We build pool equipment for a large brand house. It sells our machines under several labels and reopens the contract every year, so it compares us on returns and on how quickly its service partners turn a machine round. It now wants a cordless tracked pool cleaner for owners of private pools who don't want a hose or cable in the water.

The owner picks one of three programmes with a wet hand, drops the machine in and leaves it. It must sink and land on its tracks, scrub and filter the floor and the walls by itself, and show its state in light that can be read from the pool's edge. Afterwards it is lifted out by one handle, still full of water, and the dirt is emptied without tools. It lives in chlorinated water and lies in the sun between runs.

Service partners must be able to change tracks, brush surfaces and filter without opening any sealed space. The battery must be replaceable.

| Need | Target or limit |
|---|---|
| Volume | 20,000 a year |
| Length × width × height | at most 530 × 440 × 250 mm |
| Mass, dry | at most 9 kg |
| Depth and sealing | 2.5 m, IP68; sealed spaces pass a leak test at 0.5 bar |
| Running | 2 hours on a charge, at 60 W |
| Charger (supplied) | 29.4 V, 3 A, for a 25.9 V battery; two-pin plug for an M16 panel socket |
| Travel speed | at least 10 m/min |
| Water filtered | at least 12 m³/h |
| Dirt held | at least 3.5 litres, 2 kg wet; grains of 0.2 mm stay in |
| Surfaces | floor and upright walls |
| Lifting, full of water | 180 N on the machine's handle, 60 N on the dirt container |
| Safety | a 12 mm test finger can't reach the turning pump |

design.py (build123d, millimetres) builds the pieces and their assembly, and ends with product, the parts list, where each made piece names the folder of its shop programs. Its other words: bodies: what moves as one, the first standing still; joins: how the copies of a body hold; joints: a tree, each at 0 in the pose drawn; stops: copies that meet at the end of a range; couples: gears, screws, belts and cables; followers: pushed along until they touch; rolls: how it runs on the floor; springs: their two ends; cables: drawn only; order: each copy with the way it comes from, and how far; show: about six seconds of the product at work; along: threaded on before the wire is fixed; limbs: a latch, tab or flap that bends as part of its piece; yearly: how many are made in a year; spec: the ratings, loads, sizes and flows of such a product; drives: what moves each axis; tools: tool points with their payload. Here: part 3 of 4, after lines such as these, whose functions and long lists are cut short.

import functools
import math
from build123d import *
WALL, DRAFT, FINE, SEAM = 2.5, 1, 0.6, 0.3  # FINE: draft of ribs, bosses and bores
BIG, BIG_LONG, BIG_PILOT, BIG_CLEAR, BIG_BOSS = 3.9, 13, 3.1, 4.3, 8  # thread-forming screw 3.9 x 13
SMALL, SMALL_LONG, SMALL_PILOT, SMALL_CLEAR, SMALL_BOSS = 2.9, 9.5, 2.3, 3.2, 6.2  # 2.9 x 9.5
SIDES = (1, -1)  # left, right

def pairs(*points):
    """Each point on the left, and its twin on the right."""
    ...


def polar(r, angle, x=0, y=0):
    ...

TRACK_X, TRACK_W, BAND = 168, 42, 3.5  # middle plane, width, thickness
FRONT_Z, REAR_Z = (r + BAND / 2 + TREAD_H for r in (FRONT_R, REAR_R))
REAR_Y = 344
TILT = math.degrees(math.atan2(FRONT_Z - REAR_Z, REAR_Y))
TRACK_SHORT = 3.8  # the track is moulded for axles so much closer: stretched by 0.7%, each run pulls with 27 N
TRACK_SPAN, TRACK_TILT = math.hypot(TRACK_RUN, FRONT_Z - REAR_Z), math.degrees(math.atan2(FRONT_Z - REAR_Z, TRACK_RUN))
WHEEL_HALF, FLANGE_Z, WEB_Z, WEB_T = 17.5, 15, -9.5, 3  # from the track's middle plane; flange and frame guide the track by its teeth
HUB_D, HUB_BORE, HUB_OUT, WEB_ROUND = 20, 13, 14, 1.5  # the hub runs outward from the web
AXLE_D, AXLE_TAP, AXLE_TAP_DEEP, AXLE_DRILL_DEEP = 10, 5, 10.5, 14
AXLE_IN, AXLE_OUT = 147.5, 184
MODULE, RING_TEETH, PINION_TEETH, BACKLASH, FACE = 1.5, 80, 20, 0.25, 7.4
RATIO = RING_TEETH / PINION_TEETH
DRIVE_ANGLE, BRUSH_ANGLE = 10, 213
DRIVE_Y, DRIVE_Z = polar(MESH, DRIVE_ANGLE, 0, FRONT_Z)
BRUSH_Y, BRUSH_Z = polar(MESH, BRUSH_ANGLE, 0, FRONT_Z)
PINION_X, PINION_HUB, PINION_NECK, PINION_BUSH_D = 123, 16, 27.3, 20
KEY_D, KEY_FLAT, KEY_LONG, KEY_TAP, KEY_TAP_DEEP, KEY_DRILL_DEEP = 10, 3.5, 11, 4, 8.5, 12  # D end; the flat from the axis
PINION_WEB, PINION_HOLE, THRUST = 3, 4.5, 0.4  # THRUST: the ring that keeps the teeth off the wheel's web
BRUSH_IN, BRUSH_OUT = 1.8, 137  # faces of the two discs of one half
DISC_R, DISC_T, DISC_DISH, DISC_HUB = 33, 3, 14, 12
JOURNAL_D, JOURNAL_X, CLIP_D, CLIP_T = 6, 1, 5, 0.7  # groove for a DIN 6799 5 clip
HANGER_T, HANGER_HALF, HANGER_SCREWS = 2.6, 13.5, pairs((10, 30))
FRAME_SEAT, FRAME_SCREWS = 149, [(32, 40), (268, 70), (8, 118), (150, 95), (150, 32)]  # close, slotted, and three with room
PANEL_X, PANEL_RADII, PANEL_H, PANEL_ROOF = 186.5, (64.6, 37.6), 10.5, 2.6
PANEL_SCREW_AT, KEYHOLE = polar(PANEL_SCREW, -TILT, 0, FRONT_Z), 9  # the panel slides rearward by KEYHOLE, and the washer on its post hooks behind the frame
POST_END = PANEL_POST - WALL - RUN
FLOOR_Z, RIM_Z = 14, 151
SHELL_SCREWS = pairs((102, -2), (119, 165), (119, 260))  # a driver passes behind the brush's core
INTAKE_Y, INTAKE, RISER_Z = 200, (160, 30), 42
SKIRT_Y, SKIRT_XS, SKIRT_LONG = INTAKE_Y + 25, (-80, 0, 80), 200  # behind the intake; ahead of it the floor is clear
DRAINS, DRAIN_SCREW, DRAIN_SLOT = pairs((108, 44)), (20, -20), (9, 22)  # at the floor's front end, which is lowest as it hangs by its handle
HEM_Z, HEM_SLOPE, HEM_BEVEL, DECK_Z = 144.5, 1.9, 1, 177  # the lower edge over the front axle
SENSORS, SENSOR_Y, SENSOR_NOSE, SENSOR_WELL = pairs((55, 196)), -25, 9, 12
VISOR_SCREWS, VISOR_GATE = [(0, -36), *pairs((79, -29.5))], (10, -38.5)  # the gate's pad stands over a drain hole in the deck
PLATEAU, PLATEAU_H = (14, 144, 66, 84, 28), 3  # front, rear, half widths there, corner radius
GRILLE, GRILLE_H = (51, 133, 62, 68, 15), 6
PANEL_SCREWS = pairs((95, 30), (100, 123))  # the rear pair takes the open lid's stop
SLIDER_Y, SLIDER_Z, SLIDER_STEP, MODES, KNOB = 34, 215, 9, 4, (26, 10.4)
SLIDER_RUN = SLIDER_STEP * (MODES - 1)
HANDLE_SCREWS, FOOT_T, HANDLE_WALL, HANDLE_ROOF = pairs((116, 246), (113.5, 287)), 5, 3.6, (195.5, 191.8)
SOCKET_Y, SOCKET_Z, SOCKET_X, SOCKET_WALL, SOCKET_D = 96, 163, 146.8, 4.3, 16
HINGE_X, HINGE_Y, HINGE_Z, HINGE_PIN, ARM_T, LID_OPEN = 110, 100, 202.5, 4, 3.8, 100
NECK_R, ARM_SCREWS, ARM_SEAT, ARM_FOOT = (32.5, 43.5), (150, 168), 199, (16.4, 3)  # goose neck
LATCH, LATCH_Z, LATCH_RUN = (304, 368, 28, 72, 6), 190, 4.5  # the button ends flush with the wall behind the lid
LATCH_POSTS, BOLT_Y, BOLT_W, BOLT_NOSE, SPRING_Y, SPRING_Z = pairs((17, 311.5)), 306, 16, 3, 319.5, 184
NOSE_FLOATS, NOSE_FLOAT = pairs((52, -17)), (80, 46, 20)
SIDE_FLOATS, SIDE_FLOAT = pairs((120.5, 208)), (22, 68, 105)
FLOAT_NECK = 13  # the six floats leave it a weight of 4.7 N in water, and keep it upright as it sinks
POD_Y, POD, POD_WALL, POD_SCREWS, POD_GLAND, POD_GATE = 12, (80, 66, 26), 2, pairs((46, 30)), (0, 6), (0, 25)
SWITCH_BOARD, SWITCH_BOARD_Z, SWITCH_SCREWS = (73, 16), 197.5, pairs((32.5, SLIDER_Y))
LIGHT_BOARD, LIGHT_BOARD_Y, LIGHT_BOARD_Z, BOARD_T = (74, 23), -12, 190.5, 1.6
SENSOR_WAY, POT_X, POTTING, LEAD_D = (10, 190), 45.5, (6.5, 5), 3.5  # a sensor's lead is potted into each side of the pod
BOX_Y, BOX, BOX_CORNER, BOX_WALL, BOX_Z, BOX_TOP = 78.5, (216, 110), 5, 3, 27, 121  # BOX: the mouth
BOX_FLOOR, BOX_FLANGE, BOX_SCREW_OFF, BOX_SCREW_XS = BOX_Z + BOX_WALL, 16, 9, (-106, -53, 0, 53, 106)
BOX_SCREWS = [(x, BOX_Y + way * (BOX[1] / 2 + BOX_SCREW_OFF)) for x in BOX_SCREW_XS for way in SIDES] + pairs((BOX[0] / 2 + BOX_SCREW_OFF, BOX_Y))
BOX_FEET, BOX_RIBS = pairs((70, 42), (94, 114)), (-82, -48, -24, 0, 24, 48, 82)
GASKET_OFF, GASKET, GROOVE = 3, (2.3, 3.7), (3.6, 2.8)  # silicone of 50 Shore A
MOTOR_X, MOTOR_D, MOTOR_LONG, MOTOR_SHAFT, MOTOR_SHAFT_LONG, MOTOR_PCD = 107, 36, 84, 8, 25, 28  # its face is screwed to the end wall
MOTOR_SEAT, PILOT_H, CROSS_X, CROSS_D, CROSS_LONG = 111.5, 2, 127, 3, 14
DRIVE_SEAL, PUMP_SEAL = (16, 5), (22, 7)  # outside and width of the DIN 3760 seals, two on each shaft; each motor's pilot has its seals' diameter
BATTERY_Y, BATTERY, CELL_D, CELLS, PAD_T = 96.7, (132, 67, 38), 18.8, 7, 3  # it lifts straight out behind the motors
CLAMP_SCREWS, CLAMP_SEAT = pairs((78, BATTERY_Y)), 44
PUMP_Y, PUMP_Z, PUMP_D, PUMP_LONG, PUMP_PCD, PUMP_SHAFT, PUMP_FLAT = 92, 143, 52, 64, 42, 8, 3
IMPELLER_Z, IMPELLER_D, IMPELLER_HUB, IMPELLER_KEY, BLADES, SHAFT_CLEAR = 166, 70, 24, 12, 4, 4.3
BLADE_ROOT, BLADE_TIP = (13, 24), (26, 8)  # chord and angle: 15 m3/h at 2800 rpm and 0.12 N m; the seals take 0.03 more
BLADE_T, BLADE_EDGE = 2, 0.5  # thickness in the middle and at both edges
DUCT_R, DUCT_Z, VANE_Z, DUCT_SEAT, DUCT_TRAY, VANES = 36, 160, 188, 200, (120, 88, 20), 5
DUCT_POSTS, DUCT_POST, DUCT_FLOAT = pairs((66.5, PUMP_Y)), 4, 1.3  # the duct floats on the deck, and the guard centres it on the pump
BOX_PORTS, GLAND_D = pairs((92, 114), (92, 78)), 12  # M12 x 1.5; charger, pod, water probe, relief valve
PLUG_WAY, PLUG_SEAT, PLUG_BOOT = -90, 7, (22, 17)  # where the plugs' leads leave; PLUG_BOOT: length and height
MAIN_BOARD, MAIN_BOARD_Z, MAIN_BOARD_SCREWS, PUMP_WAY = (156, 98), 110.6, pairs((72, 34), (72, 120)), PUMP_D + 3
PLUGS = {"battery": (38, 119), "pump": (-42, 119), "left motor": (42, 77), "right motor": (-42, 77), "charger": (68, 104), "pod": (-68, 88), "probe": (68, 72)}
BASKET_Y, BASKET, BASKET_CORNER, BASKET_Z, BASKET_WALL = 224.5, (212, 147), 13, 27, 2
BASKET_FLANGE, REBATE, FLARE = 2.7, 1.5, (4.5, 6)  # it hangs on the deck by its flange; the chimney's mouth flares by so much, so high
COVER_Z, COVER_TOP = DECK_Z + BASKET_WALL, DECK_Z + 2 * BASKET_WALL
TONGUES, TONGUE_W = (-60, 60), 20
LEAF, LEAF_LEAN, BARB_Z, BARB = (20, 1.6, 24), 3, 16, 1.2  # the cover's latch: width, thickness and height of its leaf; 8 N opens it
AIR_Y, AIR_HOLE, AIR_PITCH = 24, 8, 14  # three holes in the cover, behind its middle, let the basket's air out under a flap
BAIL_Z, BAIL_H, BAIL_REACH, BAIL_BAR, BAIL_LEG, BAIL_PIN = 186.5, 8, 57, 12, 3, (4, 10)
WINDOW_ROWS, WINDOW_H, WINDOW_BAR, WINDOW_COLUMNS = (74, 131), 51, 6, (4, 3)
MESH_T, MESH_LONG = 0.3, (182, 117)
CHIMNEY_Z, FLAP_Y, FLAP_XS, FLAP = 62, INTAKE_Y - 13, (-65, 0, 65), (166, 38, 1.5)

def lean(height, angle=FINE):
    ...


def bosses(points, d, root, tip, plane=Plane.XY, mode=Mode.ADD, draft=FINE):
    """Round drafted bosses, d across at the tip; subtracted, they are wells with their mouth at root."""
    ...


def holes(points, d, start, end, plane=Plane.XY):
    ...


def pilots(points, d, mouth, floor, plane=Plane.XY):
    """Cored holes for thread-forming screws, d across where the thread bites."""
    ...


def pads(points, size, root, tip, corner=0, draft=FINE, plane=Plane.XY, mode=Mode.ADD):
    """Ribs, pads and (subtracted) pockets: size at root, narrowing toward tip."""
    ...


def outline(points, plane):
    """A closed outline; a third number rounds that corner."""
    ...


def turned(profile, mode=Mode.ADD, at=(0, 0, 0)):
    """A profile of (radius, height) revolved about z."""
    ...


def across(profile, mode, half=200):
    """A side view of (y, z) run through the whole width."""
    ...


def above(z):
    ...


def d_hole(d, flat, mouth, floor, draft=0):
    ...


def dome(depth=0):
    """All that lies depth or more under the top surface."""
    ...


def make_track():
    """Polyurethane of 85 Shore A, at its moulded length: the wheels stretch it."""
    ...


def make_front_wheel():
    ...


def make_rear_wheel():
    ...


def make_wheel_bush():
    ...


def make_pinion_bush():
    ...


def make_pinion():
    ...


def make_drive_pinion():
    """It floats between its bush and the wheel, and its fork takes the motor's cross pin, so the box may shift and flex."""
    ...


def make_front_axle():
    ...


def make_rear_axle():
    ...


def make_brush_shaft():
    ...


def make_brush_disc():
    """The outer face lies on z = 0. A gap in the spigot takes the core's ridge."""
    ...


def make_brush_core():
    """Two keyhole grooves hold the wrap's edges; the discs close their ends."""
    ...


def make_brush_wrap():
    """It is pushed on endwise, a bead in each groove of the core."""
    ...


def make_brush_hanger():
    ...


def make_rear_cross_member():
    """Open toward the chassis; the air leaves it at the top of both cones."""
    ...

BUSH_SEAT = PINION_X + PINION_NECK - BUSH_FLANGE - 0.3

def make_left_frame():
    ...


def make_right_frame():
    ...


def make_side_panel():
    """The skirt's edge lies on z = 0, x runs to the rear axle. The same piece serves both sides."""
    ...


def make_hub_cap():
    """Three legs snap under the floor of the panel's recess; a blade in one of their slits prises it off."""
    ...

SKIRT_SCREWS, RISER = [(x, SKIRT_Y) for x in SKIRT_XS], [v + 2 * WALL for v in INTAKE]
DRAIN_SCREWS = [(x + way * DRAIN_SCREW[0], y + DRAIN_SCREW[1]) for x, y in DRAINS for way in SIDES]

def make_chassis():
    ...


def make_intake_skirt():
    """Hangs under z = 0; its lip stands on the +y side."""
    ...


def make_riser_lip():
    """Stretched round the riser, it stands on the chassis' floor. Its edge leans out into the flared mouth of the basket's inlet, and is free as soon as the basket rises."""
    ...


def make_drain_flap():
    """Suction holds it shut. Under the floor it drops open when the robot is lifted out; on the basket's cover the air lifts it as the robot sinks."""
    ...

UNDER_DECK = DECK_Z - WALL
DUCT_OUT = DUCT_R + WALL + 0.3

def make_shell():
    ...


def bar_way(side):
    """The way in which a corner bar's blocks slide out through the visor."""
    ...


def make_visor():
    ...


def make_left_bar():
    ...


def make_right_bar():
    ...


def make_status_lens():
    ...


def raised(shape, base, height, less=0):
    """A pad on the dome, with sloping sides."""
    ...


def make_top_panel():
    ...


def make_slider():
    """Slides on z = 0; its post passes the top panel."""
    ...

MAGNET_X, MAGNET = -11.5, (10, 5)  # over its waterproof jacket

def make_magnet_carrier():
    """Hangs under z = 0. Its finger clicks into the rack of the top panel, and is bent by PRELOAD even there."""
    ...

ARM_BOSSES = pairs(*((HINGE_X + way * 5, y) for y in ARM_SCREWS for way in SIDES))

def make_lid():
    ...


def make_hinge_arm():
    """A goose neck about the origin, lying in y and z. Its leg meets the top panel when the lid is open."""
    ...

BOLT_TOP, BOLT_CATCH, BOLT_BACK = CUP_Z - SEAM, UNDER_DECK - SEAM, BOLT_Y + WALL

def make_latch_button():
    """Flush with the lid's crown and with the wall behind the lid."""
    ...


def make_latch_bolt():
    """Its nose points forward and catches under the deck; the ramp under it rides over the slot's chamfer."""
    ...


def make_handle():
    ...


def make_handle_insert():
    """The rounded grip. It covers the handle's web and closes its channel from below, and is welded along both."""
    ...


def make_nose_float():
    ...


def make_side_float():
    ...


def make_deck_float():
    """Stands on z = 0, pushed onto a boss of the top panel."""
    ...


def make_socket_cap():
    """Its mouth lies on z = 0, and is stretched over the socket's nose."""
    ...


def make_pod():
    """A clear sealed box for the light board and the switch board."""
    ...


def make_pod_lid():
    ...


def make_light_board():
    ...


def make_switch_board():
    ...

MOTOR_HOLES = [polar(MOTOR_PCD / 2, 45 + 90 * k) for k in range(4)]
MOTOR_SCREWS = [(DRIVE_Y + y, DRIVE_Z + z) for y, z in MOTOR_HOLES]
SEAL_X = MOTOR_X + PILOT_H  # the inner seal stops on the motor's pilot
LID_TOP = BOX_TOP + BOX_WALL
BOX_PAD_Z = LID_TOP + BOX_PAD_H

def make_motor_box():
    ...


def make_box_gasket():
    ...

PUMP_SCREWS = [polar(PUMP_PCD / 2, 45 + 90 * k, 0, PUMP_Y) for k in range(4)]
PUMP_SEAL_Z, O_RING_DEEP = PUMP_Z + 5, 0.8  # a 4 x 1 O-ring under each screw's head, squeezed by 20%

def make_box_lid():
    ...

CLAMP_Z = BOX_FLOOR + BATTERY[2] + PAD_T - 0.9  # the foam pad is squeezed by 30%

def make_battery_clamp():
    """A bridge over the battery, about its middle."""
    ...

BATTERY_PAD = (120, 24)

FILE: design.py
def make_battery_pad():
    with BuildPart() as pad:
        pads([(0, 0)], BATTERY_PAD, 0, PAD_T, draft=0)
    return pad.part


def make_main_board():
    """Hangs parts down, so its x runs against the robot's."""
    with BuildPart() as board:
        pads([(0, 0)], MAIN_BOARD, 0, BOARD_T, draft=0)
        holes([(0, PUMP_Y - BOX_Y)], PUMP_WAY, 0, BOARD_T)
        holes([(x, y - BOX_Y) for x, y in MAIN_BOARD_SCREWS], SMALL_CLEAR, 0, BOARD_T)
    return board.part


def blade_section(r, chord, angle):
    """The blade at radius r: a flat face, and an arched back that thins both edges. Turning anticlockwise, it lifts the water."""
    (y, z), middle, land = polar(chord / 2, -angle), IMPELLER_KEY / 2 + 1, BLADE_EDGE / 2
    with BuildLine(Plane.YZ.offset(r)) as section:
        face = Polyline((-y, middle - z - land), (-y, middle - z + land), (y, middle + z + land), (y, middle + z - land))
        ThreePointArc(face @ 1, (0, middle + land - BLADE_T), face @ 0)
    return section.wire()


def blade():
    return Solid.make_loft([blade_section(IMPELLER_HUB / 2 - 3.2, *BLADE_ROOT), blade_section(IMPELLER_D / 2 + 0.5, *BLADE_TIP)], ruled=True)


def make_impeller():
    r, top = IMPELLER_HUB / 2, IMPELLER_KEY + WALL
    with BuildPart() as impeller:
        with PolarLocations(0, BLADES):
            add(blade())
        Cylinder(IMPELLER_D / 2, 60, mode=Mode.INTERSECT)
        turned([(0, 0), (r, 0), (r - 0.15, top - 1), (r - 1, top), (0, top)])
        turned([(6.5, 0), (r - 2, 0), (r - 2.2, IMPELLER_KEY), (6.7, IMPELLER_KEY)], Mode.SUBTRACT)
        d_hole(PUMP_SHAFT + 0.02, PUMP_FLAT + 0.01, 0, IMPELLER_KEY, FINE)
        holes([(0, 0)], SHAFT_CLEAR, 0, top)
    return impeller.part


def make_pump_duct():
    """A tube round the impeller, guide vanes over it, and a tray that reaches up to the grille. The pump's pressure seats the tray on the deck's collar."""
    r, out, floor, pump, under = DUCT_R, DUCT_OUT, DUCT_SEAT + WALL, [(0, 0)], WALL + DUCT_FLOAT
    with BuildPart() as roof:
        add([dome(under), raised(PLATEAU, 0, PLATEAU_H, under), raised(GRILLE, PLATEAU_H, GRILLE_H, under)])
    with BuildPart() as duct:
        pads(pump, DUCT_TRAY[:2], DUCT_SEAT, DUCT_SEAT + DUCT_TRAY[2], corner=14, draft=DRAFT)
        add(roof.part.moved(Pos(0, -PUMP_Y)), mode=Mode.INTERSECT)
        pads([(x * 0.95, 0) for x, _ in DUCT_POSTS], (18, 18), DUCT_SEAT, floor, corner=3, draft=0)
        pads(pump, [v - 4.4 for v in DUCT_TRAY[:2]], DUCT_SEAT + DUCT_TRAY[2], floor, corner=12, draft=DRAFT, mode=Mode.SUBTRACT)
        turned([(0, DUCT_Z), (out - 0.4, DUCT_Z), (out, DUCT_SEAT), (0, DUCT_SEAT)])
        turned([(0, DUCT_Z), (r + 1.4, DUCT_Z), (r + 0.25, DUCT_Z + 2), (r, VANE_Z), (r + 0.15, DUCT_SEAT), (r + 2, floor), (0, floor)], Mode.SUBTRACT)
        for k in range(VANES):
            pads([(r / 2 + 5, 0)], (r - 8, 2), VANE_Z, DUCT_SEAT, plane=Plane.XY.rotated((0, 0, 90 + 360 * k / VANES)))
        turned([(0, floor), (7, floor), (11, DUCT_SEAT - 1), (IMPELLER_HUB / 2, VANE_Z), (0, VANE_Z)])
        turned([(0, DUCT_SEAT), (6, DUCT_SEAT), (8.8, DUCT_SEAT - 2), (IMPELLER_HUB / 2 - 2.2, VANE_Z), (0, VANE_Z)], Mode.SUBTRACT)
        holes([(x, 0) for x, _ in DUCT_POSTS], DUCT_POST + 2 * DUCT_FLOAT, DUCT_SEAT, floor)
    return duct.part


# Filter basket

WINDOW_Z = sum(WINDOW_ROWS) / 2


def basket_wall(k):
    """The inner face of the basket's wall k (0 front, 1 left, 2 rear, 3 right), about the middle of its windows; z points outward."""
    out = BASKET[1 - k % 2] / 2 - BASKET_WALL - lean(DECK_Z - WINDOW_Z, DRAFT)
    x, y = polar(1, 90 * k - 90)
    return Plane((x * out, BASKET_Y + y * out, WINDOW_Z), x_dir=(-y, x, 0), z_dir=(x, y, -lean(1, DRAFT)))


def windows(k):
    count = WINDOW_COLUMNS[k % 2]
    pitch = (MESH_LONG[k % 2] - WINDOW_BAR) / count
    return [(pitch * (i - (count - 1) / 2), z - WINDOW_Z) for i in range(count) for z in WINDOW_ROWS], (pitch - WINDOW_BAR, WINDOW_H)


FLAP_SCREWS = [(x, FLAP_Y) for x in FLAP_XS]
MESH_H = 2 * (WINDOW_H + WINDOW_BAR) + 4
FLANGE, SEAT = [v + 2 * BASKET_FLANGE for v in BASKET], [v + 2 * (REBATE - BASKET_WALL) for v in BASKET]
COVER = [v - 2 * SEAM for v in SEAT]
BAIL_X = FLANGE[0] / 2 + SEAM


def basket_room():
    """The inside, and over it the way by which the cover drops into its rebate."""
    with BuildPart() as room:
        pads([(0, BASKET_Y)], [v - 2 * BASKET_WALL + 2 * lean(COVER_Z - DECK_Z, DRAFT) for v in BASKET], COVER_Z, BASKET_Z + BASKET_WALL, corner=BASKET_CORNER - BASKET_WALL, draft=DRAFT)
        pads([(0, BASKET_Y)], [v + 2 * lean(45) for v in SEAT], COVER_Z + 45, COVER_Z, corner=BASKET_CORNER)
    return room.part


def make_basket():
    """It is moulded round its four sheets of mesh, which the stream presses against the bars."""
    middle, inlet, floor, (flare, high) = [(0, BASKET_Y)], [(0, INTAKE_Y)], BASKET_Z + BASKET_WALL, FLARE
    throat, slope = [v + 2 * SEAM + 0.3 for v in RISER], math.degrees(math.atan2(flare, high))
    front, rear = (BASKET_Y + way * (FLANGE[1] / 2 - 3) for way in (-1, 1))
    with BuildPart() as basket:
        pads(middle, BASKET, DECK_Z, BASKET_Z, corner=BASKET_CORNER, draft=DRAFT)
        pads(middle, FLANGE, DECK_Z, COVER_TOP, corner=BASKET_CORNER + BASKET_FLANGE)
        pads([(0, front + 0.1)], (LEAF[0] + 12, 6), COVER_TOP, COVER_TOP + BARB_Z + 4)  # keeper of the cover's latch
        pads([(x, rear - 0.1) for x in TONGUES], (TONGUE_W + 8, 6), COVER_TOP, COVER_TOP + 3.2)  # bridges over its tongues
        pads(pairs((FLANGE[0] / 2 - 3.1, BASKET_Y)), (6, 14), COVER_TOP, BAIL_Z + 6)  # ears for the bail
        add(basket_room(), mode=Mode.SUBTRACT)
        pads([(0, front)], (LEAF[0] + 2, 12), COVER_TOP + BARB_Z - 6, COVER_TOP + BARB_Z + 0.2, draft=0, mode=Mode.SUBTRACT)
        pads([(x, rear) for x in TONGUES], (TONGUE_W + 1, 12), COVER_Z, COVER_TOP + 0.8, draft=0, mode=Mode.SUBTRACT)
        holes([(BASKET_Y, BAIL_Z)], BAIL_PIN[0] + 0.3, -BAIL_X, BAIL_X, Plane.YZ)
        pads(inlet, [v + 2 * BASKET_WALL for v in throat], floor, CHIMNEY_Z, corner=8.8)  # the chimney slips over the chassis' riser
        pads(inlet, [v + 2 * (flare + WALL) for v in throat], BASKET_Z, BASKET_Z + high + 1, corner=6.8 + flare + WALL, draft=slope)
        pads(inlet, throat, BASKET_Z, CHIMNEY_Z - BASKET_WALL, corner=6.8, mode=Mode.SUBTRACT)
        pads(inlet, [v + 2 * flare for v in throat], BASKET_Z, BASKET_Z + high + 1, corner=6.8 + flare, draft=slope, mode=Mode.SUBTRACT)
        pads([(0, INTAKE_Y + 4)], (INTAKE[0] - 6, 22), CHIMNEY_Z - BASKET_WALL, CHIMNEY_Z, corner=4, mode=Mode.SUBTRACT)
        bosses(FLAP_SCREWS, SMALL_BOSS, CHIMNEY_Z - 1, CHIMNEY_Z - 9)
        pilots(FLAP_SCREWS, SMALL_PILOT, CHIMNEY_Z, CHIMNEY_Z - 7.5)
        for k in range(4):
            points, size = windows(k)
            pads(points, size, BASKET_WALL + 0.1, -1, corner=3, draft=3, plane=basket_wall(k), mode=Mode.SUBTRACT)
            pads([(0, 0)], (MESH_LONG[k % 2], MESH_H), -1, MESH_T, draft=0, plane=basket_wall(k), mode=Mode.SUBTRACT)
    return basket.part


def mesh(long):
    with BuildPart() as panel:
        pads([(0, 0)], (long, MESH_H), 0, MESH_T, draft=0)
    return panel.part


def make_long_mesh():
    return mesh(MESH_LONG[0])


def make_short_mesh():
    return mesh(MESH_LONG[1])


COVER_RIBS = (-75, -28, 28, 75)  # the folded bail lies on them
AIR_SCREWS = pairs((DRAIN_SCREW[0], AIR_Y + DRAIN_SCREW[1]))

def make_basket_cover():
    """Lies on z = 0, about its middle, and carries no load. Pinching the leaf toward the finger rib frees its front; its tongues then slide out."""
    (wide, thick, high), edge, top = LEAF, -COVER[1] / 2, BASKET_WALL
    tip, catch = edge - SEAM - lean(BARB_Z) - BARB, top + BARB_Z
    with BuildPart() as cover:
        pads([(0, 0)], COVER, 0, top, corner=BASKET_CORNER - 0.7, draft=3)
        pads([(x, -edge) for x in TONGUES], (TONGUE_W, 6.5), 0, top, corner=1.5, draft=3)
        pads([(x, 0) for x in COVER_RIBS], (1.5, COVER[1] - 22), top, BAIL_Z - BAIL_H / 2 - COVER_Z)
        pads([(x, 0) for x in COVER_RIBS], (1.5, COVER[1] - 12), 0, -5)
        with BuildPart():
            across([(edge, 0), (edge + thick, 0), (edge + thick - 0.3, top + high), (edge - 0.1, top + high), (edge - 0.15, catch), (tip, catch), (tip, catch - 0.6), (edge - 0.15, catch - 4.5)], Mode.ADD, wide)
            pads([(0, edge)], (wide, 20), 0, top + high, draft=LEAF_LEAN, mode=Mode.INTERSECT)
        pads([(0, edge + 12)], (wide, 2.2), top, catch + 3)
        holes([(k * AIR_PITCH, AIR_Y + 4) for k in (-1, 0, 1)], AIR_HOLE, 0, top)  # 0.65 litres of air leave in two seconds; the pump sucks the flap shut
        bosses(AIR_SCREWS, SMALL_BOSS, 0, -5)
        holes(AIR_SCREWS, SMALL_PILOT, -5, top)
    return cover.part


def make_bail():
    """Turns about x, and lies folded along +y."""
    inner, half, bar = BAIL_X, BAIL_H / 2, BAIL_REACH - BAIL_BAR
    left = [(inner, -half), (inner + BAIL_LEG, -half), (inner + BAIL_LEG, BAIL_REACH, 12)]
    loop = [*left, *[(-x, *rest) for x, *rest in left[::-1]], (-inner, bar, 4), (inner, bar, 4)]
    with BuildPart() as bail:
        extrude(outline(loop, Plane.XY), half, both=True, taper=FINE)
        for side in SIDES:
            pads([(0, 0)], (BAIL_H + 2, BAIL_H), side * (inner + 0.1), side * (inner + BAIL_PIN[1] - 4), corner=3, draft=0, plane=Plane.YZ)
            with BuildPart(mode=Mode.SUBTRACT):  # the bar is cored to an I section
                pads([(0, bar)], (2 * (inner + BAIL_LEG) - 4.4, 2 * BAIL_BAR - 4.4), side * half, side * WALL / 2, corner=9.7)
                pads([(0, bar - 7.8)], (3 * inner, 20), 0, side * half, mode=Mode.SUBTRACT)
        holes([(0, 0)], BAIL_PIN[0] - 0.06, -2 * inner, 2 * inner, Plane.YZ)
    return bail.part


def make_inlet_flap():
    """About its line of screws. It lifts in the stream, and falls shut to keep the dirt in."""
    with BuildPart() as flap:
        pads([(0, FLAP[1] / 2 - 5)], FLAP[:2], 0, FLAP[2], draft=0)
        holes([(x, 0) for x in FLAP_XS], SMALL_CLEAR, 0, FLAP[2])
    return flap.part


def make_flap_strip():
    with BuildPart() as strip:
        pads([(0, 0)], (FLAP[0] - 10, 8), 0, 2, corner=2)
        holes([(x, 0) for x in FLAP_XS], SMALL_CLEAR, 0, 2)
    return strip.part


# Bought parts, and the spring


def pan_screw(d, long, head, high, point):
    with BuildPart() as screw:
        turned([(0, -long), (d / 2 - 0.4 * point * d, -long), (d / 2, point * d * (0.8 if point == 1 else 0.5) - long), (d / 2, 0), (head / 2, 0), (head / 2, 0.5 * high), (0.31 * head, high), (0, high)])
    return screw.part


def make_large_screw():
    return pan_screw(BIG, BIG_LONG, 7.4, 3.2, 1)


def make_small_screw():
    return pan_screw(SMALL, SMALL_LONG, 5.5, 2.4, 1)


def make_axle_screw():
    return pan_screw(AXLE_TAP, 10, 9.5, 3.7, 0.28)


def make_shaft_screw():
    return pan_screw(KEY_TAP, 10, 8, 3.1, 0.28)


def make_motor_screw():
    return pan_screw(3, 10, 5.6, 2.4, 0.28)


def ring(bore, outside, high):
    with BuildPart() as part:
        with BuildSketch():
            Circle(outside / 2)
            Circle(bore / 2, mode=Mode.SUBTRACT)
        extrude(amount=high)
    return part.part


def make_axle_washer():
    return ring(5.3, 15, 1.2)


def make_float_washer():
    return ring(4.3, 12, 1)


def make_panel_washer():
    return make_float_washer()


def make_screw_seal():
    with BuildPart() as o_ring:
        Torus((KEY_TAP + 1) / 2, 0.5)
    return o_ring.part


def make_clip():
    with BuildPart() as clip:
        add(ring(CLIP_D, 11, CLIP_T))
        extrude(outline([(0, -2), (6, -2.6), (6, 2.6), (0, 2)], Plane.XY), CLIP_T, mode=Mode.SUBTRACT)
    return clip.part


def dowel(d, long):
    with BuildPart() as pin:
        turned([(0, 0), (0.4 * d, 0), (d / 2, 0.1 * d), (d / 2, long - 0.1 * d), (0.4 * d, long), (0, long)])
    return pin.part


def make_cross_pin():
    return dowel(CROSS_D, CROSS_LONG)


def make_bail_pin():
    return dowel(*BAIL_PIN)


def make_hinge_pin():
    return dowel(HINGE_PIN, 12)


def make_magnet():
    with BuildPart() as magnet:
        Cylinder(MAGNET[0] / 2, MAGNET[1], align=(Align.CENTER, Align.CENTER, Align.MIN))
    return magnet.part


def lip_seal(d, outside, wide):
    """The air side lies on z = 0."""
    r, h = d / 2, (outside - d) / 2
    cup = [(0.93, 0), (1, 0.1), (1, 0.9), (0.93, 1), (0.76, 1), (0.72, 0.95), (0.72, 0.28)]
    lip = [(0.3, 0.28), (0.25, 0.42), (0.4, 0.6), (0.36, 0.88), (0.23, 0.95), (0, 0.72), (0.205, 0.28), (0.22, 0)]
    with BuildPart() as seal:
        turned([(r + a * h, b * wide) for a, b in cup] + [(r + a * wide, b * wide) for a, b in lip])
    return seal.part


def make_drive_seal():
    return lip_seal(MOTOR_SHAFT, *DRIVE_SEAL)


def make_pump_seal():
    return lip_seal(PUMP_SHAFT, *PUMP_SEAL)


def motor_case(d, long, neck, pilot, tapped_holes, tap):
    """The face lies on z = 0; neck is where gearbox or end shield meets the can."""
    r, spigot = d / 2, (pilot - 0.1) / 2
    with BuildPart() as case:
        turned([(0, PILOT_H), (spigot - 0.3, PILOT_H), (spigot, PILOT_H - 0.3), (spigot, 0), (r - 1, 0), (r, -1), (r, -neck), (r - 0.4, -neck), (r - 0.4, 6 - long), (r, 6 - long), (r, 1 - long), (r - 1, -long), (0, -long)])
        holes([(0, 0)], MOTOR_SHAFT + 0.05, -20, PILOT_H)
        holes(tapped_holes, tap, -8, 0)
    return case.part


PUMP_HOLES = [(x, y - PUMP_Y) for x, y in PUMP_SCREWS]
PUMP_SHAFT_LONG = IMPELLER_Z + IMPELLER_KEY - PUMP_Z


def make_gear_motor():
    return motor_case(MOTOR_D, MOTOR_LONG, 34, DRIVE_SEAL[0], MOTOR_HOLES, 3)


def make_gear_motor_shaft():
    with BuildPart() as shaft:
        turned([(0, -20), (MOTOR_SHAFT / 2, -20), (MOTOR_SHAFT / 2, MOTOR_SHAFT_LONG - 0.5), (MOTOR_SHAFT / 2 - 0.5, MOTOR_SHAFT_LONG), (0, MOTOR_SHAFT_LONG)])
        holes([(0, CROSS_X - MOTOR_X)], CROSS_D, -5, 5, Plane.XZ)
    return shaft.part


def make_pump_motor():
    return motor_case(PUMP_D, PUMP_LONG, 9, PUMP_SEAL[0], PUMP_HOLES, KEY_TAP)


def make_pump_motor_shaft():
    r, long = PUMP_SHAFT / 2, PUMP_SHAFT_LONG
    with BuildPart() as shaft:
        turned([(0, -20), (r, -20), (r, long - 0.5), (r - 0.5, long), (0, long)])
        pads([(0, PUMP_FLAT + 2)], (10, 4), long - IMPELLER_KEY, long, draft=0, mode=Mode.SUBTRACT)
        holes([(0, 0)], KEY_TAP, long - 10, long)
    return shaft.part


def make_battery():
    """Fourteen 18650 cells in two layers, shrink-wrapped with their protection board."""
    with BuildPart() as pack:
        with BuildSketch(Plane.XZ):
            with Locations((0, BATTERY[2] / 2)):
                with GridLocations((BATTERY[0] - CELL_D) / (CELLS - 1), BATTERY[2] - CELL_D, CELLS, 2):
                    Circle(CELL_D / 2)
                RectangleRounded(BATTERY[0] - 5, BATTERY[2] - 5, 7)
        extrude(amount=BATTERY[1] / 2, both=True)
    return pack.part


def make_desiccant():
    with BuildPart() as bag:
        Box(16, 30, 9, align=(Align.CENTER, Align.CENTER, Align.MIN))
        fillet(edges(), 3.5)
    return bag.part


def hexagon(across_flats, low, high):
    with BuildSketch(above(low)) as nut:
        RegularPolygon(across_flats / 2, 6, major_radius=False)
    extrude(nut.sketch, high - low)


def make_gland():
    """The wall lies on z = 0, and the thread points down."""
    with BuildPart() as gland:
        turned([(0, -8), (GLAND_D / 2, -8), (GLAND_D / 2, 1), (7, 1), (7, 16), (6.2, 19), (4.5, 21), (0, 21)])
        hexagon(15, 1, 5)
        hexagon(15, 6, 13.5)
        holes([(0, 0)], 5.4, -8, 21)
    return gland.part


def make_box_socket():
    """The wall lies on z = 0; the plug screws onto its nose, M12 x 1 as in IEC 61076-2-101."""
    with BuildPart() as socket:
        turned([(0, -8), (GLAND_D / 2, -8), (GLAND_D / 2, 2 * PLUG_SEAT), (4.2, 2 * PLUG_SEAT), (4.2, 5), (0, 5)])
        hexagon(17, 1, 4.5)
    return socket.part


def make_lead_plug():
    """Its coupling nut's mouth lies on z = 0, and its lead leaves toward +x."""
    long, high = PLUG_BOOT
    with BuildPart() as plug:
        turned([(GLAND_D / 2, 0), (7.25, 0), (7.25, 11), (6, 11), (6, high + 5), (5, high + 6), (0, high + 6), (0, PLUG_SEAT), (GLAND_D / 2, PLUG_SEAT)])
        add(Solid.make_cone(4.8, 3.5, long, Plane((0, 0, high), z_dir=(1, 0, 0))))
    return plug.part


def make_water_probe():
    """The wall lies on z = 0; water between its two pins starts the motors."""
    with BuildPart() as probe:
        turned([(0, -8), (GLAND_D / 2, -8), (GLAND_D / 2, 7), (0, 7)])
        hexagon(17, 1, 4.5)
        bosses(pairs((3, 0)), 2, 7, 11)
    return probe.part


def make_relief_valve():
    """The wall lies on z = 0; it lets gas out of the box, and no water in."""
    with BuildPart() as valve:
        turned([(0, -8), (GLAND_D / 2, -8), (GLAND_D / 2, 4.5), (7.5, 4.5), (7.5, 9), (6.5, 10), (0, 10)])
        hexagon(17, 1, 4.5)
        holes([(0, 0)], 6, -8, 4)
    return valve.part


def make_potting():
    return ring(LEAD_D, POTTING[0] - 0.05, POTTING[1])


def make_gland_seal():
    """Squeezed from 1.2 to 1."""
    return ring(GLAND_D, 15, 1.2)


def nut(d, across_flats, high):
    with BuildPart() as part:
        hexagon(across_flats, 0, high)
        holes([(0, 0)], d, 0, high)
    return part.part


def make_gland_nut():
    return nut(GLAND_D, 17, 5)


def make_socket():
    """Its gasket lies on z = 0; two pins stand in the nose, and their terminals in a potting cup behind."""
    with BuildPart() as socket:
        turned([(0, -14), (6, -14), (6, -10), (SOCKET_D / 2, -10), (SOCKET_D / 2, 0), (11, 0), (11, WALL), (7.5, WALL), (7.5, 12), (5.5, 12), (5.5, 3), (0, 3)])
        bosses(pairs((2.5, 0)), 1.5, 3, 10)
        holes([(0, 0)], POTTING[0], -14, POTTING[1] - 14)
    return socket.part


def make_socket_nut():
    return nut(SOCKET_D, 19, 3)


def make_range_sensor():
    """Looks along +z; its shoulder lies on z = 0."""
    with BuildPart() as sensor:
        turned([(0, -14), (5.5, -14), (6.5, -13), (6.5, 0), (SENSOR_NOSE / 2 - 0.08, 0), (SENSOR_NOSE / 2 - 0.08, 2.6), (SENSOR_NOSE / 2 - 0.5, 3), (0, 3)])
    return sensor.part


SPRING_D, SPRING_WIRE, SPRING_FITTED, SPRING_FREE, SPRING_COILS = 6, 0.5, SPRING_Y - BOLT_BACK, 17, 7


def make_latch_spring():
    return ring(SPRING_D - 2 * SPRING_WIRE, SPRING_D, SPRING_FITTED)


# Places


def on_axle(side, x, y, z, spin=0):
    """z points outward along an axle; x is turned by spin from rearward toward up."""
    return Plane((side * x, y, z), x_dir=(0, *polar(1, spin)), z_dir=(side, 0, 0)).location


def inward(side, x, y, z, spin=0):
    return on_axle(side, x, y, z, spin) * Rot(180, 0, 0)


def up(points, z):
    return [Pos(x, y, z) for x, y in points]


def down(points, z):
    return [Pos(x, y, z) * Rot(0, 180, 0) for x, y in points]


def both(place, *where):
    return [place(side, *where) for side in SIDES]


FRONT, REAR, DRIVE, BRUSH = (0, FRONT_Z), (REAR_Y, REAR_Z), (DRIVE_Y, DRIVE_Z), (BRUSH_Y, BRUSH_Z)
WHEEL_SPIN, IDLER_SPIN = 120 - TILT, -TILT  # a groove on each tooth of the track
DRIVE_SPIN, BRUSH_SPIN = ((at + RATIO * (WHEEL_SPIN - at) + 9) % (360 / PINION_TEETH) - 9 for at in (DRIVE_ANGLE, BRUSH_ANGLE))
SLIDER_X, CARRIER_Z, MIDDLE_X = -SLIDER_RUN / 2, SLIDER_Z - 2.3, (BRUSH_IN + BRUSH_OUT) / 2
BUSHES = [place(side, TRACK_X + z, *axis) for axis in ((*FRONT, WHEEL_SPIN), (*REAR, IDLER_SPIN)) for side in SIDES for place, z in ((inward, WEB_Z), (on_axle, HUB_OUT))]
LARGE_SCREWS = {
    "clamp": up(CLAMP_SCREWS, CLAMP_SEAT + WALL), "box": up(BOX_SCREWS, BOX_PAD_Z), "feet": down(BOX_FEET, FLOOR_Z),
    "floats": down(NOSE_FLOATS + SIDE_FLOATS, UNDER_DECK - FLOAT_NECK - 1), "handle": up(HANDLE_SCREWS, DECK_Z + FOOT_T),
    "top": down(PANEL_SCREWS, UNDER_DECK), "shell": down(SHELL_SCREWS, RIM_Z - WALL),
    "left frame": [on_axle(1, FRAME_SEAT + WALL, *at) for at in FRAME_SCREWS], "right frame": [on_axle(-1, FRAME_SEAT + WALL, *at) for at in FRAME_SCREWS],
    "panels": both(inward, POST_END - 1, *PANEL_SCREW_AT)}
SMALL_SCREWS = {
    "board": down(MAIN_BOARD_SCREWS, MAIN_BOARD_Z - BOARD_T), "under": down(SKIRT_SCREWS + DRAIN_SCREWS + HANGER_SCREWS, FLOOR_Z - 3),
    "switch": up(SWITCH_SCREWS, SWITCH_BOARD_Z + BOARD_T), "pod": up(POD_SCREWS, DECK_Z + WALL), "visor": down(VISOR_SCREWS, UNDER_DECK),
    "arms": down(ARM_BOSSES, ARM_SEAT - ARM_FOOT[1]), "latch": down(LATCH_POSTS, SPRING_Z), "slider": down([(SLIDER_X, SLIDER_Y)], CARRIER_Z - 4.5),
    "flap": up(FLAP_SCREWS, CHIMNEY_Z + FLAP[2] + 2), "air": up([(x, BASKET_Y + y) for x, y in AIR_SCREWS], COVER_TOP + 3)}


def copies(places, piece):
    return [place * piece for place in places]


if __name__ == "__main__":
    here = Location()
    assembly = Compound(children=[
        here * make_chassis(),  # Chassis-1
        Pos(0, SKIRT_Y, FLOOR_Z) * make_intake_skirt(),  # Intake skirt-1
        here * make_riser_lip(),  # Riser lip-1
        *copies(up(DRAINS, FLOOR_Z) + down([(0, BASKET_Y + AIR_Y)], COVER_TOP), make_drain_flap()),  # Drain flap
        here * make_left_frame(),  # Left frame-1
        here * make_right_frame(),  # Right frame-1
        *copies(both(on_axle, TRACK_X, TRACK_SHORT / 2, FRONT_Z, -TRACK_TILT), make_track()),  # Track
        *copies(both(on_axle, TRACK_X, *FRONT, WHEEL_SPIN), make_front_wheel()),  # Front wheel
        *copies(both(on_axle, TRACK_X, *REAR, IDLER_SPIN), make_rear_wheel()),  # Rear wheel
        *copies(BUSHES, make_wheel_bush()),  # Wheel bush
        *copies(both(on_axle, AXLE_IN, *FRONT), make_front_axle()),  # Front axle
        on_axle(1, -AXLE_OUT, *REAR) * make_rear_axle(),  # Rear axle-1
        *copies(both(on_axle, AXLE_OUT, *REAR), make_axle_washer()),  # Axle washer
        *copies(both(inward, AXLE_IN - WALL, *FRONT) + both(on_axle, PANEL_X, *FRONT) + both(on_axle, AXLE_OUT + 1.2, *REAR), make_axle_screw()),  # Axle screw
        *copies(both(on_axle, PANEL_X, *FRONT, -TILT), make_side_panel()),  # Side panel
        *copies(both(on_axle, PANEL_X, *FRONT, -TILT), make_hub_cap()),  # Hub cap
        *copies(both(inward, POST_END, *PANEL_SCREW_AT), make_panel_washer()),  # Panel washer
        *copies(both(on_axle, PINION_X, *DRIVE, DRIVE_SPIN), make_drive_pinion()),  # Drive pinion
        *copies(both(on_axle, PINION_X, *BRUSH, BRUSH_SPIN), make_pinion()),  # Pinion
        *copies(both(on_axle, BUSH_SEAT, *DRIVE) + both(on_axle, BUSH_SEAT, *BRUSH), make_pinion_bush()),  # Pinion bush
        *copies([*both(on_axle, PINION_X + KEY_LONG + PINION_WEB, *BRUSH), Pos(0, PUMP_Y, IMPELLER_Z + IMPELLER_KEY + WALL), *up(PUMP_SCREWS, PUMP_Z + BOX_WALL)], make_shaft_screw()),  # Shaft screw
        here * make_brush_hanger(),  # Brush hanger-1
        *copies(both(on_axle, JOURNAL_X, *BRUSH, BRUSH_SPIN), make_brush_shaft()),  # Brush shaft
        *copies(both(on_axle, BRUSH_OUT, *BRUSH, BRUSH_SPIN) + both(inward, BRUSH_IN, *BRUSH, BRUSH_SPIN + 180), make_brush_disc()),  # Brush disc
        *copies(both(on_axle, MIDDLE_X, *BRUSH, BRUSH_SPIN), make_brush_core()),  # Brush core
        *copies(both(on_axle, MIDDLE_X, *BRUSH, BRUSH_SPIN), make_brush_wrap()),  # Brush wrap
        *copies(both(on_axle, BRUSH_IN + DISC_DISH - CLIP_T, *BRUSH), make_clip()),  # Clip
        here * make_rear_cross_member(),  # Rear cross member-1
        here * make_motor_box(),  # Motor box-1
        Pos(0, 0, BOX_TOP - GROOVE[1]) * make_box_gasket(),  # Box gasket-1
        here * make_box_lid(),  # Box lid-1
        *copies(both(on_axle, MOTOR_X, *DRIVE), make_gear_motor()),  # Gear motor
        *copies(both(on_axle, MOTOR_X, *DRIVE, DRIVE_SPIN), make_gear_motor_shaft()),  # Gear motor shaft
        *copies([on_axle(side, MOTOR_SEAT, *at) for side in SIDES for at in MOTOR_SCREWS], make_motor_screw()),  # Motor screw
        *copies([p * Rot(90, 0, 0) * Pos(0, 0, -CROSS_LONG / 2) for p in both(on_axle, CROSS_X, *DRIVE, DRIVE_SPIN)], make_cross_pin()),  # Cross pin
        *copies(both(on_axle, SEAL_X, *DRIVE) + both(on_axle, SEAL_X + DRIVE_SEAL[1], *DRIVE), make_drive_seal()),  # Drive seal
        Pos(0, BATTERY_Y, BOX_FLOOR) * make_battery(),  # Battery-1
        Pos(0, BATTERY_Y, CLAMP_Z - PAD_T) * make_battery_pad(),  # Battery pad-1
        Pos(0, BATTERY_Y, 0) * make_battery_clamp(),  # Battery clamp-1
        Pos(BOX[0] / 2 - 11, BATTERY_Y - 6, BOX_FLOOR) * make_desiccant(),  # Desiccant-1
        down([(0, BOX_Y)], MAIN_BOARD_Z)[0] * make_main_board(),  # Main board-1
        Pos(*BOX_PORTS[0], LID_TOP) * make_box_socket(),  # Power socket-1
        Pos(*BOX_PORTS[1], LID_TOP) * make_box_socket(),  # Box socket-1
        Pos(*BOX_PORTS[2], LID_TOP) * make_water_probe(),  # Water probe-1
        Pos(*BOX_PORTS[3], LID_TOP) * make_relief_valve(),  # Relief valve-1
        Pos(*BOX_PORTS[0], LID_TOP + PLUG_SEAT) * Rot(0, 0, PLUG_WAY) * make_lead_plug(),  # Power plug-1
        Pos(*BOX_PORTS[1], LID_TOP + PLUG_SEAT) * Rot(0, 0, PLUG_WAY) * make_lead_plug(),  # Lead plug-1
        down([POD_GLAND], DECK_Z)[0] * make_gland(),  # Gland-1
        *copies(up(BOX_PORTS, LID_TOP) + down([POD_GLAND], DECK_Z), make_gland_seal()),  # Gland seal
        *copies(down(BOX_PORTS, BOX_TOP) + up([POD_GLAND], DECK_Z + POD_WALL), make_gland_nut()),  # Gland nut
        Pos(0, PUMP_Y, PUMP_Z) * make_pump_motor(),  # Pump motor-1
        Pos(0, PUMP_Y, PUMP_Z) * make_pump_motor_shaft(),  # Pump motor shaft-1
        *copies(up(PUMP_SCREWS, PUMP_Z + BOX_WALL - O_RING_DEEP / 2), make_screw_seal()),  # Screw seal
        *copies([Pos(0, PUMP_Y, PUMP_SEAL_Z + k * PUMP_SEAL[1]) for k in range(2)], make_pump_seal()),  # Pump seal
        Pos(0, PUMP_Y, IMPELLER_Z) * make_impeller(),  # Impeller-1
        Pos(0, PUMP_Y, 0) * make_pump_duct(),  # Pump duct-1
        here * make_shell(),  # Shell-1
        here * make_visor(),  # Visor-1
        here * make_left_bar(),  # Left bar-1
        here * make_right_bar(),  # Right bar-1
        here * make_status_lens(),  # Status lens-1
        *copies([Pos(x, SENSOR_Y, z) * Rot(90, 0, 0) for x, z in SENSORS], make_range_sensor()),  # Range sensor
        here * make_top_panel(),  # Top panel-1
        Pos(SLIDER_X, SLIDER_Y, SLIDER_Z) * make_slider(),  # Slider-1
        Pos(SLIDER_X, SLIDER_Y, CARRIER_Z) * make_magnet_carrier(),  # Magnet carrier-1
        Pos(SLIDER_X + MAGNET_X, SLIDER_Y, CARRIER_Z - MAGNET[1] - 0.2) * make_magnet(),  # Magnet-1
        here * make_pod(),  # Pod-1
        here * make_pod_lid(),  # Pod lid-1
        Pos(0, LIGHT_BOARD_Y, LIGHT_BOARD_Z) * Rot(90, 0, 0) * make_light_board(),  # Light board-1
        Pos(0, SLIDER_Y, SWITCH_BOARD_Z) * make_switch_board(),  # Switch board-1
        here * make_handle(),  # Handle-1
        here * make_handle_insert(),  # Handle insert-1
        on_axle(1, SOCKET_X, SOCKET_Y, SOCKET_Z) * make_socket(),  # Socket-1
        inward(1, SOCKET_X - SOCKET_WALL - 0.08, SOCKET_Y, SOCKET_Z) * make_socket_nut(),  # Socket nut-1
        on_axle(1, SOCKET_X + WALL, SOCKET_Y, SOCKET_Z) * make_socket_cap(),  # Socket cap-1
        *copies([*both(inward, POT_X, *SENSOR_WAY), on_axle(1, SOCKET_X - 14, SOCKET_Y, SOCKET_Z)], make_potting()),  # Potting
        *copies(up(NOSE_FLOATS, UNDER_DECK), make_nose_float()),  # Nose float
        *copies(up(SIDE_FLOATS, UNDER_DECK), make_side_float()),  # Side float
        *copies(up(PANEL_SCREWS[:2], DECK_Z), make_deck_float()),  # Deck float
        *copies(down(NOSE_FLOATS + SIDE_FLOATS, UNDER_DECK - FLOAT_NECK), make_float_washer()),  # Float washer
        here * make_lid(),  # Lid-1
        *copies(up(pairs((HINGE_X, HINGE_Y)), HINGE_Z), make_hinge_arm()),  # Hinge arm
        *copies(both(on_axle, HINGE_X - 6, HINGE_Y, HINGE_Z), make_hinge_pin()),  # Hinge pin
        here * make_latch_button(),  # Latch button-1
        here * make_latch_bolt(),  # Latch bolt-1
        Pos(0, BOLT_BACK, SPRING_Z) * Rot(-90, 0, 0) * make_latch_spring(),  # Latch spring-1
        here * make_basket(),  # Basket-1
        *copies([basket_wall(k).location for k in (0, 2)], make_long_mesh()),  # Long mesh
        *copies([basket_wall(k).location for k in (1, 3)], make_short_mesh()),  # Short mesh
        Pos(0, BASKET_Y, COVER_Z) * make_basket_cover(),  # Basket cover-1
        Pos(0, BASKET_Y, BAIL_Z) * make_bail(),  # Bail-1
        *copies(both(on_axle, BAIL_X - 4, BASKET_Y, BAIL_Z), make_bail_pin()),  # Bail pin
        Pos(0, FLAP_Y, CHIMNEY_Z) * make_inlet_flap(),  # Inlet flap-1
        Pos(0, FLAP_Y, CHIMNEY_Z + FLAP[2]) * make_flap_strip(),  # Flap strip-1
        *copies(sum(LARGE_SCREWS.values(), []), make_large_screw()),  # Large screw
        *copies(sum(SMALL_SCREWS.values(), []), make_small_screw()),  # Small screw
    ])


def of(piece, *numbers):
    return [f"{piece}-{n}" for n in numbers]


def all_of(piece, count):
    return of(piece, *range(1, count + 1))


def screws(group):
    """The copies of one group of screws."""
    piece, table = ("Large screw", LARGE_SCREWS) if group in LARGE_SCREWS else ("Small screw", SMALL_SCREWS)
    groups = [name for name, places in table.items() for _ in places]
    return [f"{piece}-{k + 1}" for k, name in enumerate(groups) if name == group]


def made(name, material, finish, **more):
    return {name: {"folder": name.lower().replace(" ", "_"), "material": material, "finish": finish, **more}}


def stainless(name):
    return {"bought": name, "material": "stainless steel 316", "finish": "stainless steel"}


def thread(d, start, end, male=False, pitch=None):
    return {"male": male, "d": d, "pitch": pitch or {3: 0.5, 4: 0.7, 5: 0.8}[d], "from": list(start), "to": list(end)}


def locked_screw(d, long, grams, more=""):
    return {**stainless(f"pan head screw ISO 7045, M{d} x {long}, A4, with nylon patch to DIN 267-28{more}"), "grams": grams, "threads": [thread(d, (0, 0, 0), (0, 0, -long), male=True)]}


def in_lid(name, grams, *threads):
    return {"bought": name, "material": "PA6", "finish": "black plastic", "grams": grams, "threads": [thread(GLAND_D, (0, 0, 0), (0, 0, -8), True, 1.5), *threads]}


def plug(kind):
    return {"bought": f"angled plug M12 x 1, {kind}, IP68, moulded on its lead", "material": "PA6", "finish": "black plastic", "grams": 7, "threads": [thread(GLAND_D, (0, 0, 0), (0, 0, PLUG_SEAT), pitch=1)]}


def axle_threads(long):
    return [thread(AXLE_TAP, (0, 0, 0), (0, 0, AXLE_TAP_DEEP)), thread(AXLE_TAP, (0, 0, long), (0, 0, long - AXLE_TAP_DEEP))]


def put(names, way, travel=40, **more):
    return {"put": [names] if isinstance(names, str) else names, "from": list(way), "travel": travel, **more}


def poured(*names):
    return {"put": list(names), "in_place": "poured"}


def group(name, first, *steps):
    return {"group": name, "steps": [{"put": [first] if isinstance(first, str) else first}, *steps]}


def hinge(name, at, axis=(1, 0, 0), on="frame", **more):
    return {"name": name, "type": "hinge", "on": on, "moves": name, "at": list(at), "axis": list(axis), **more}


def slide(name, at, axis, run, on="frame", **more):
    return {"name": name, "type": "slide", "on": on, "moves": name, "at": list(at), "axis": list(axis), "range": [0, run], **more}


def lead(d, finish, *points):
    return {"d": d, "finish": finish, "through": [["frame", list(at), list(way)] for at, way in points]}


UP, DOWN, AHEAD, BEHIND, LEFT, RIGHT = (0, 0, 1), (0, 0, -1), (0, -1, 0), (0, 1, 0), (1, 0, 0), (-1, 0, 0)
HANDS = ((1, "left", 1), (2, "right", -1))  # copy number, name, side
WHITE, GREY, BLUE, DARK, STEEL = "#eef1f4 plastic", "#a3a0a3 plastic", "#0d8be8 plastic", "#3a3d42 plastic", "stainless steel"
GEAR_MOTOR = "brushless planetary gear motor 36 mm, 24 V 13 W, 110 rpm, 1.1 N m, Hall sensors, stainless shaft 8 x 25 in two ball bearings"
PUMP_MOTOR = "brushless motor 52 mm, 24 V 48 W, 2800 rpm, 0.16 N m, Hall sensors"
PLUG_THREAD = thread(GLAND_D, (0, 0, 2 * PLUG_SEAT), (0, 0, PLUG_SEAT - 1), True, 1)
LID_COPIES = ["Lid-1", *all_of("Hinge arm", 2), *all_of("Hinge pin", 2), *screws("arms")]
LATCH_COPIES = ["Latch button-1", "Latch bolt-1", *screws("latch")]
LID_ASIDE = {name: [0, 0, 420] for name in [*LID_COPIES, *LATCH_COPIES, "Latch spring-1"]}  # for what goes in through the open lid


def side_bodies(n, hand):
    return {
        f"{hand} wheel": [f"Front wheel-{n}", *of("Wheel bush", 2 * n - 1, 2 * n)],
        f"{hand} idler": [f"Rear wheel-{n}", *of("Wheel bush", 2 * n + 3, 2 * n + 4)],
        f"{hand} drive": [f"{piece}-{n}" for piece in ("Gear motor shaft", "Cross pin", "Drive pinion")],
        f"{hand} brush": [*(f"{piece}-{n}" for piece in ("Brush shaft", "Brush core", "Brush wrap", "Clip", "Pinion", "Shaft screw")), *of("Brush disc", n, n + 2)]}


def side_joins(n, hand):
    frame = f"{hand.title()} frame-1"
    return [
        *([bush, f"Front wheel-{n}", "press"] for bush in of("Wheel bush", 2 * n - 1, 2 * n)), *([bush, f"Rear wheel-{n}", "press"] for bush in of("Wheel bush", 2 * n + 3, 2 * n + 4)),
        *([bush, frame, "press"] for bush in of("Pinion bush", n, n + 2)),
        [f"Deck float-{n}", "Top panel-1", "press"], [f"Hub cap-{n}", f"Side panel-{n}", "snap"], [f"Brush wrap-{n}", f"Brush core-{n}", "press"], [f"Clip-{n}", f"Brush shaft-{n}", "snap"],
        [f"Cross pin-{n}", f"Gear motor shaft-{n}", "press"], *([seal, "Motor box-1", "press"] for seal in of("Drive seal", n, n + 2)),
        [f"Pump seal-{n}", "Box lid-1", "press"], [f"Hinge pin-{n}", f"Hinge arm-{n}", "press"], [f"Bail pin-{n}", "Bail-1", "press"], [f"Potting-{n}", "Pod-1", "glue"],
        [f"Range sensor-{n}", "Visor-1", "glue"], [f"{hand.title()} bar-1", "Visor-1", "weld"], ["Basket-1", f"Long mesh-{n}", "overmould"], ["Basket-1", f"Short mesh-{n}", "overmould"]]

def motor_steps(n, hand, side):
    out = (side, 0, 0)
    return [
        {"put": [f"Gear motor-{n}", f"Gear motor shaft-{n}"], "path": [[-side * (MOTOR_SHAFT_LONG + 3), 0, 0], [0, 0, 100]]}, put(of("Motor screw", *range(4 * n - 3, 4 * n + 1)), out),
        put(f"Drive seal-{n}", out), put(f"Drive seal-{n + 2}", out), put(f"Cross pin-{n}", (0, *polar(1, 90 + DRIVE_SPIN)), 60)]


def frame_steps(n, hand, side):
    out, back = (side, 0, 0), (-side, 0, 0)
    return [
        group(f"{hand} brush half", f"Brush shaft-{n}", put(f"Brush disc-{n + 2}", back), put(f"Clip-{n}", (0, -1, 0), 20), put(f"Brush core-{n}", out, 150),
              put(f"Brush wrap-{n}", out, 150), put(f"Brush disc-{n}", out)),
        put(f"@{hand} brush half", out, 160),
        group(f"{hand} frame", f"{hand.title()} frame-1", put(of("Pinion bush", n, n + 2), out), put(f"Front axle-{n}", out), put(f"Axle screw-{n}", back)),
        put(f"@{hand} frame", out, 100), put(screws(f"{hand} frame"), out)]


def track_steps(n, hand, side):
    out, back = (side, 0, 0), (-side, 0, 0)
    return [
        put([f"Drive pinion-{n}", f"Pinion-{n}"], out, 70), put(f"Shaft screw-{n}", out, 70),
        group(f"{hand} front wheel", f"Front wheel-{n}", put(f"Wheel bush-{2 * n - 1}", back), put(f"Wheel bush-{2 * n}", out)), put(f"@{hand} front wheel", out, 50),
        group(f"{hand} rear wheel", f"Rear wheel-{n}", put(f"Wheel bush-{2 * n + 3}", back), put(f"Wheel bush-{2 * n + 4}", out)), put(f"@{hand} rear wheel", out, 50),
        put(f"Axle washer-{n}", out), put(f"Axle screw-{n + 4}", out),
        group(f"{hand} panel", f"Side panel-{n}", put(f"Panel washer-{n}", back), put(screws("panels")[n - 1], back)),
        {"put": [f"@{hand} panel"], "path": [[0, *polar(-KEYHOLE, -TILT)], [side * 40, 0, 0]]},
        put(f"Axle screw-{n + 2}", out), put(f"Hub cap-{n}", out), {"put": [f"Track-{n}"], "in_place": "wound"}]


ORDER = [
    {"put": ["Chassis-1"]},
    put(["Intake skirt-1", *all_of("Drain flap", 2), "Brush hanger-1"], DOWN, 60), put(screws("under"), DOWN), put("Riser lip-1", UP),
    group("motor unit", "Motor box-1",
          *(step for hand in HANDS for step in motor_steps(*hand)),
          put(["Battery-1", "Desiccant-1"], UP, 100), group("clamp", "Battery clamp-1", put("Battery pad-1", DOWN)), put("@clamp", UP, 90), put(screws("clamp"), UP, 100), put("Box gasket-1", UP),
          group("pump", "Box lid-1",
                put("Pump seal-1", UP), put("Pump seal-2", UP), put(["Pump motor-1", "Pump motor shaft-1"], DOWN, 80), put(all_of("Screw seal", 4), UP), put(of("Shaft screw", 4, 5, 6, 7), UP),
                put(all_of("Gland seal", 4), UP), put(["Power socket-1", "Box socket-1", "Water probe-1", "Relief valve-1"], UP), put(all_of("Gland nut", 4), DOWN),
                put("Main board-1", DOWN), put(screws("board"), DOWN), put("Impeller-1", UP), put("Shaft screw-3", UP)),
          put("@pump", UP, 60), put(screws("box"), UP)),
    put("@motor unit", UP, 150), put(screws("feet"), DOWN),
    group("top", "Lid-1",
          group("bolt", "Latch bolt-1", put("Latch spring-1", BEHIND)), put("@bolt", DOWN), put("Latch button-1", UP), put(screws("latch"), DOWN),
          put(all_of("Hinge arm", 2), DOWN), put(screws("arms"), DOWN), put("Hinge pin-1", LEFT), put("Hinge pin-2", RIGHT),
          group("shell", "Shell-1",
                group("socket", "Socket-1", poured("Potting-3")), put("@socket", LEFT), put("Socket nut-1", RIGHT, 12), put("Socket cap-1", LEFT),
                group("handle", "Handle-1", put("Handle insert-1", DOWN)), put("@handle", UP), put(screws("handle"), UP),
                group("pod", "Pod-1", put("Gland seal-5", DOWN), put("Gland-1", DOWN), put("Gland nut-5", UP), put(["Light board-1", "Switch board-1"], UP), put(screws("switch"), UP),
                      poured("Potting-1", "Potting-2"), put("Pod lid-1", UP)),
                put("@pod", UP, 60), put(screws("pod"), UP), put("Pump duct-1", UP, 60),
                group("visor", "Visor-1", *(put(f"{hand.title()} bar-1", tuple(-bar_way(side))) for _, hand, side in HANDS),
                      put("Status lens-1", UP), put(all_of("Range sensor", 2), BEHIND)),
                put("@visor", UP), put(screws("visor"), DOWN, 60),
                put([*all_of("Nose float", 2), *all_of("Side float", 2)], DOWN, 60), put(all_of("Float washer", 4), DOWN, 110), put(screws("floats"), DOWN, 110)),
          put("@shell", DOWN, 60, aside={name: [0, LATCH_RUN, 0] for name in LATCH_COPIES}),
          group("top panel", "Top panel-1", put("Slider-1", UP), group("carrier", "Magnet carrier-1", put("Magnet-1", UP)), put("@carrier", DOWN), put(screws("slider"), DOWN), put(all_of("Deck float", 2), DOWN)),
          put("@top panel", UP, 60), put(screws("top"), DOWN, 60)),
    put("@top", UP, 100), put(screws("shell"), DOWN, 170),
    *({"put": [name], "path": [[0, 0, 9], [-side * 10, 80, 0], [0, 0, 120]], "aside": LID_ASIDE} for name, side in (("Power plug-1", 1), ("Lead plug-1", -1))),  # they hang on their leads, in reach through the basket's opening
    put("Rear cross member-1", BEHIND, 90),
    *(step for hand in HANDS for step in frame_steps(*hand)),
    put("Rear axle-1", LEFT, 380),
    *(step for hand in HANDS for step in track_steps(*hand)),
    group("basket", [*all_of("Long mesh", 2), *all_of("Short mesh", 2)], put("Basket-1", DOWN, 160), put("Inlet flap-1", UP, 130), put("Flap strip-1", UP, 130), put(screws("flap"), UP, 130),
          group("cover", "Basket cover-1", put("Drain flap-3", UP), put(screws("air"), UP)),
          {"put": ["@cover"], "turn": {"at": [0, BASKET_Y + SEAT[1] / 2 + 1, COVER_Z + 0.6], "axis": list(RIGHT), "angle": 12}, "path": [[0, -6, 1.3], [0, 0, 60]]},
          put("Bail-1", UP), put("Bail pin-1", LEFT), put("Bail pin-2", RIGHT)),
    put("@basket", UP, 200, aside=LID_ASIDE),
]


def to_plug(name, z):
    return ((*PLUGS[name], z), UP), ((*PLUGS[name], MAIN_BOARD_Z - BOARD_T), UP)


def pigtail(k, name):
    """From a socket of the box's lid, in a bight up into the main board."""
    (x, y), (px, py) = BOX_PORTS[k], PLUGS[name]
    return lead(4, CORD, ((x, y, LID_TOP - 8), DOWN), ((x, y, 98), DOWN), (((x + px) / 2, (y + py) / 2, 85), (px - x, py - y, 0)), *to_plug(name, 98))


def into_boot(k):
    return (*polar(PLUG_BOOT[0], PLUG_WAY, *BOX_PORTS[k]), LID_TOP + PLUG_SEAT + PLUG_BOOT[1]), (*polar(-1, PLUG_WAY), 0)


CORD, POD_TOP = "black rubber", (*POD_GLAND, DECK_Z + 8)
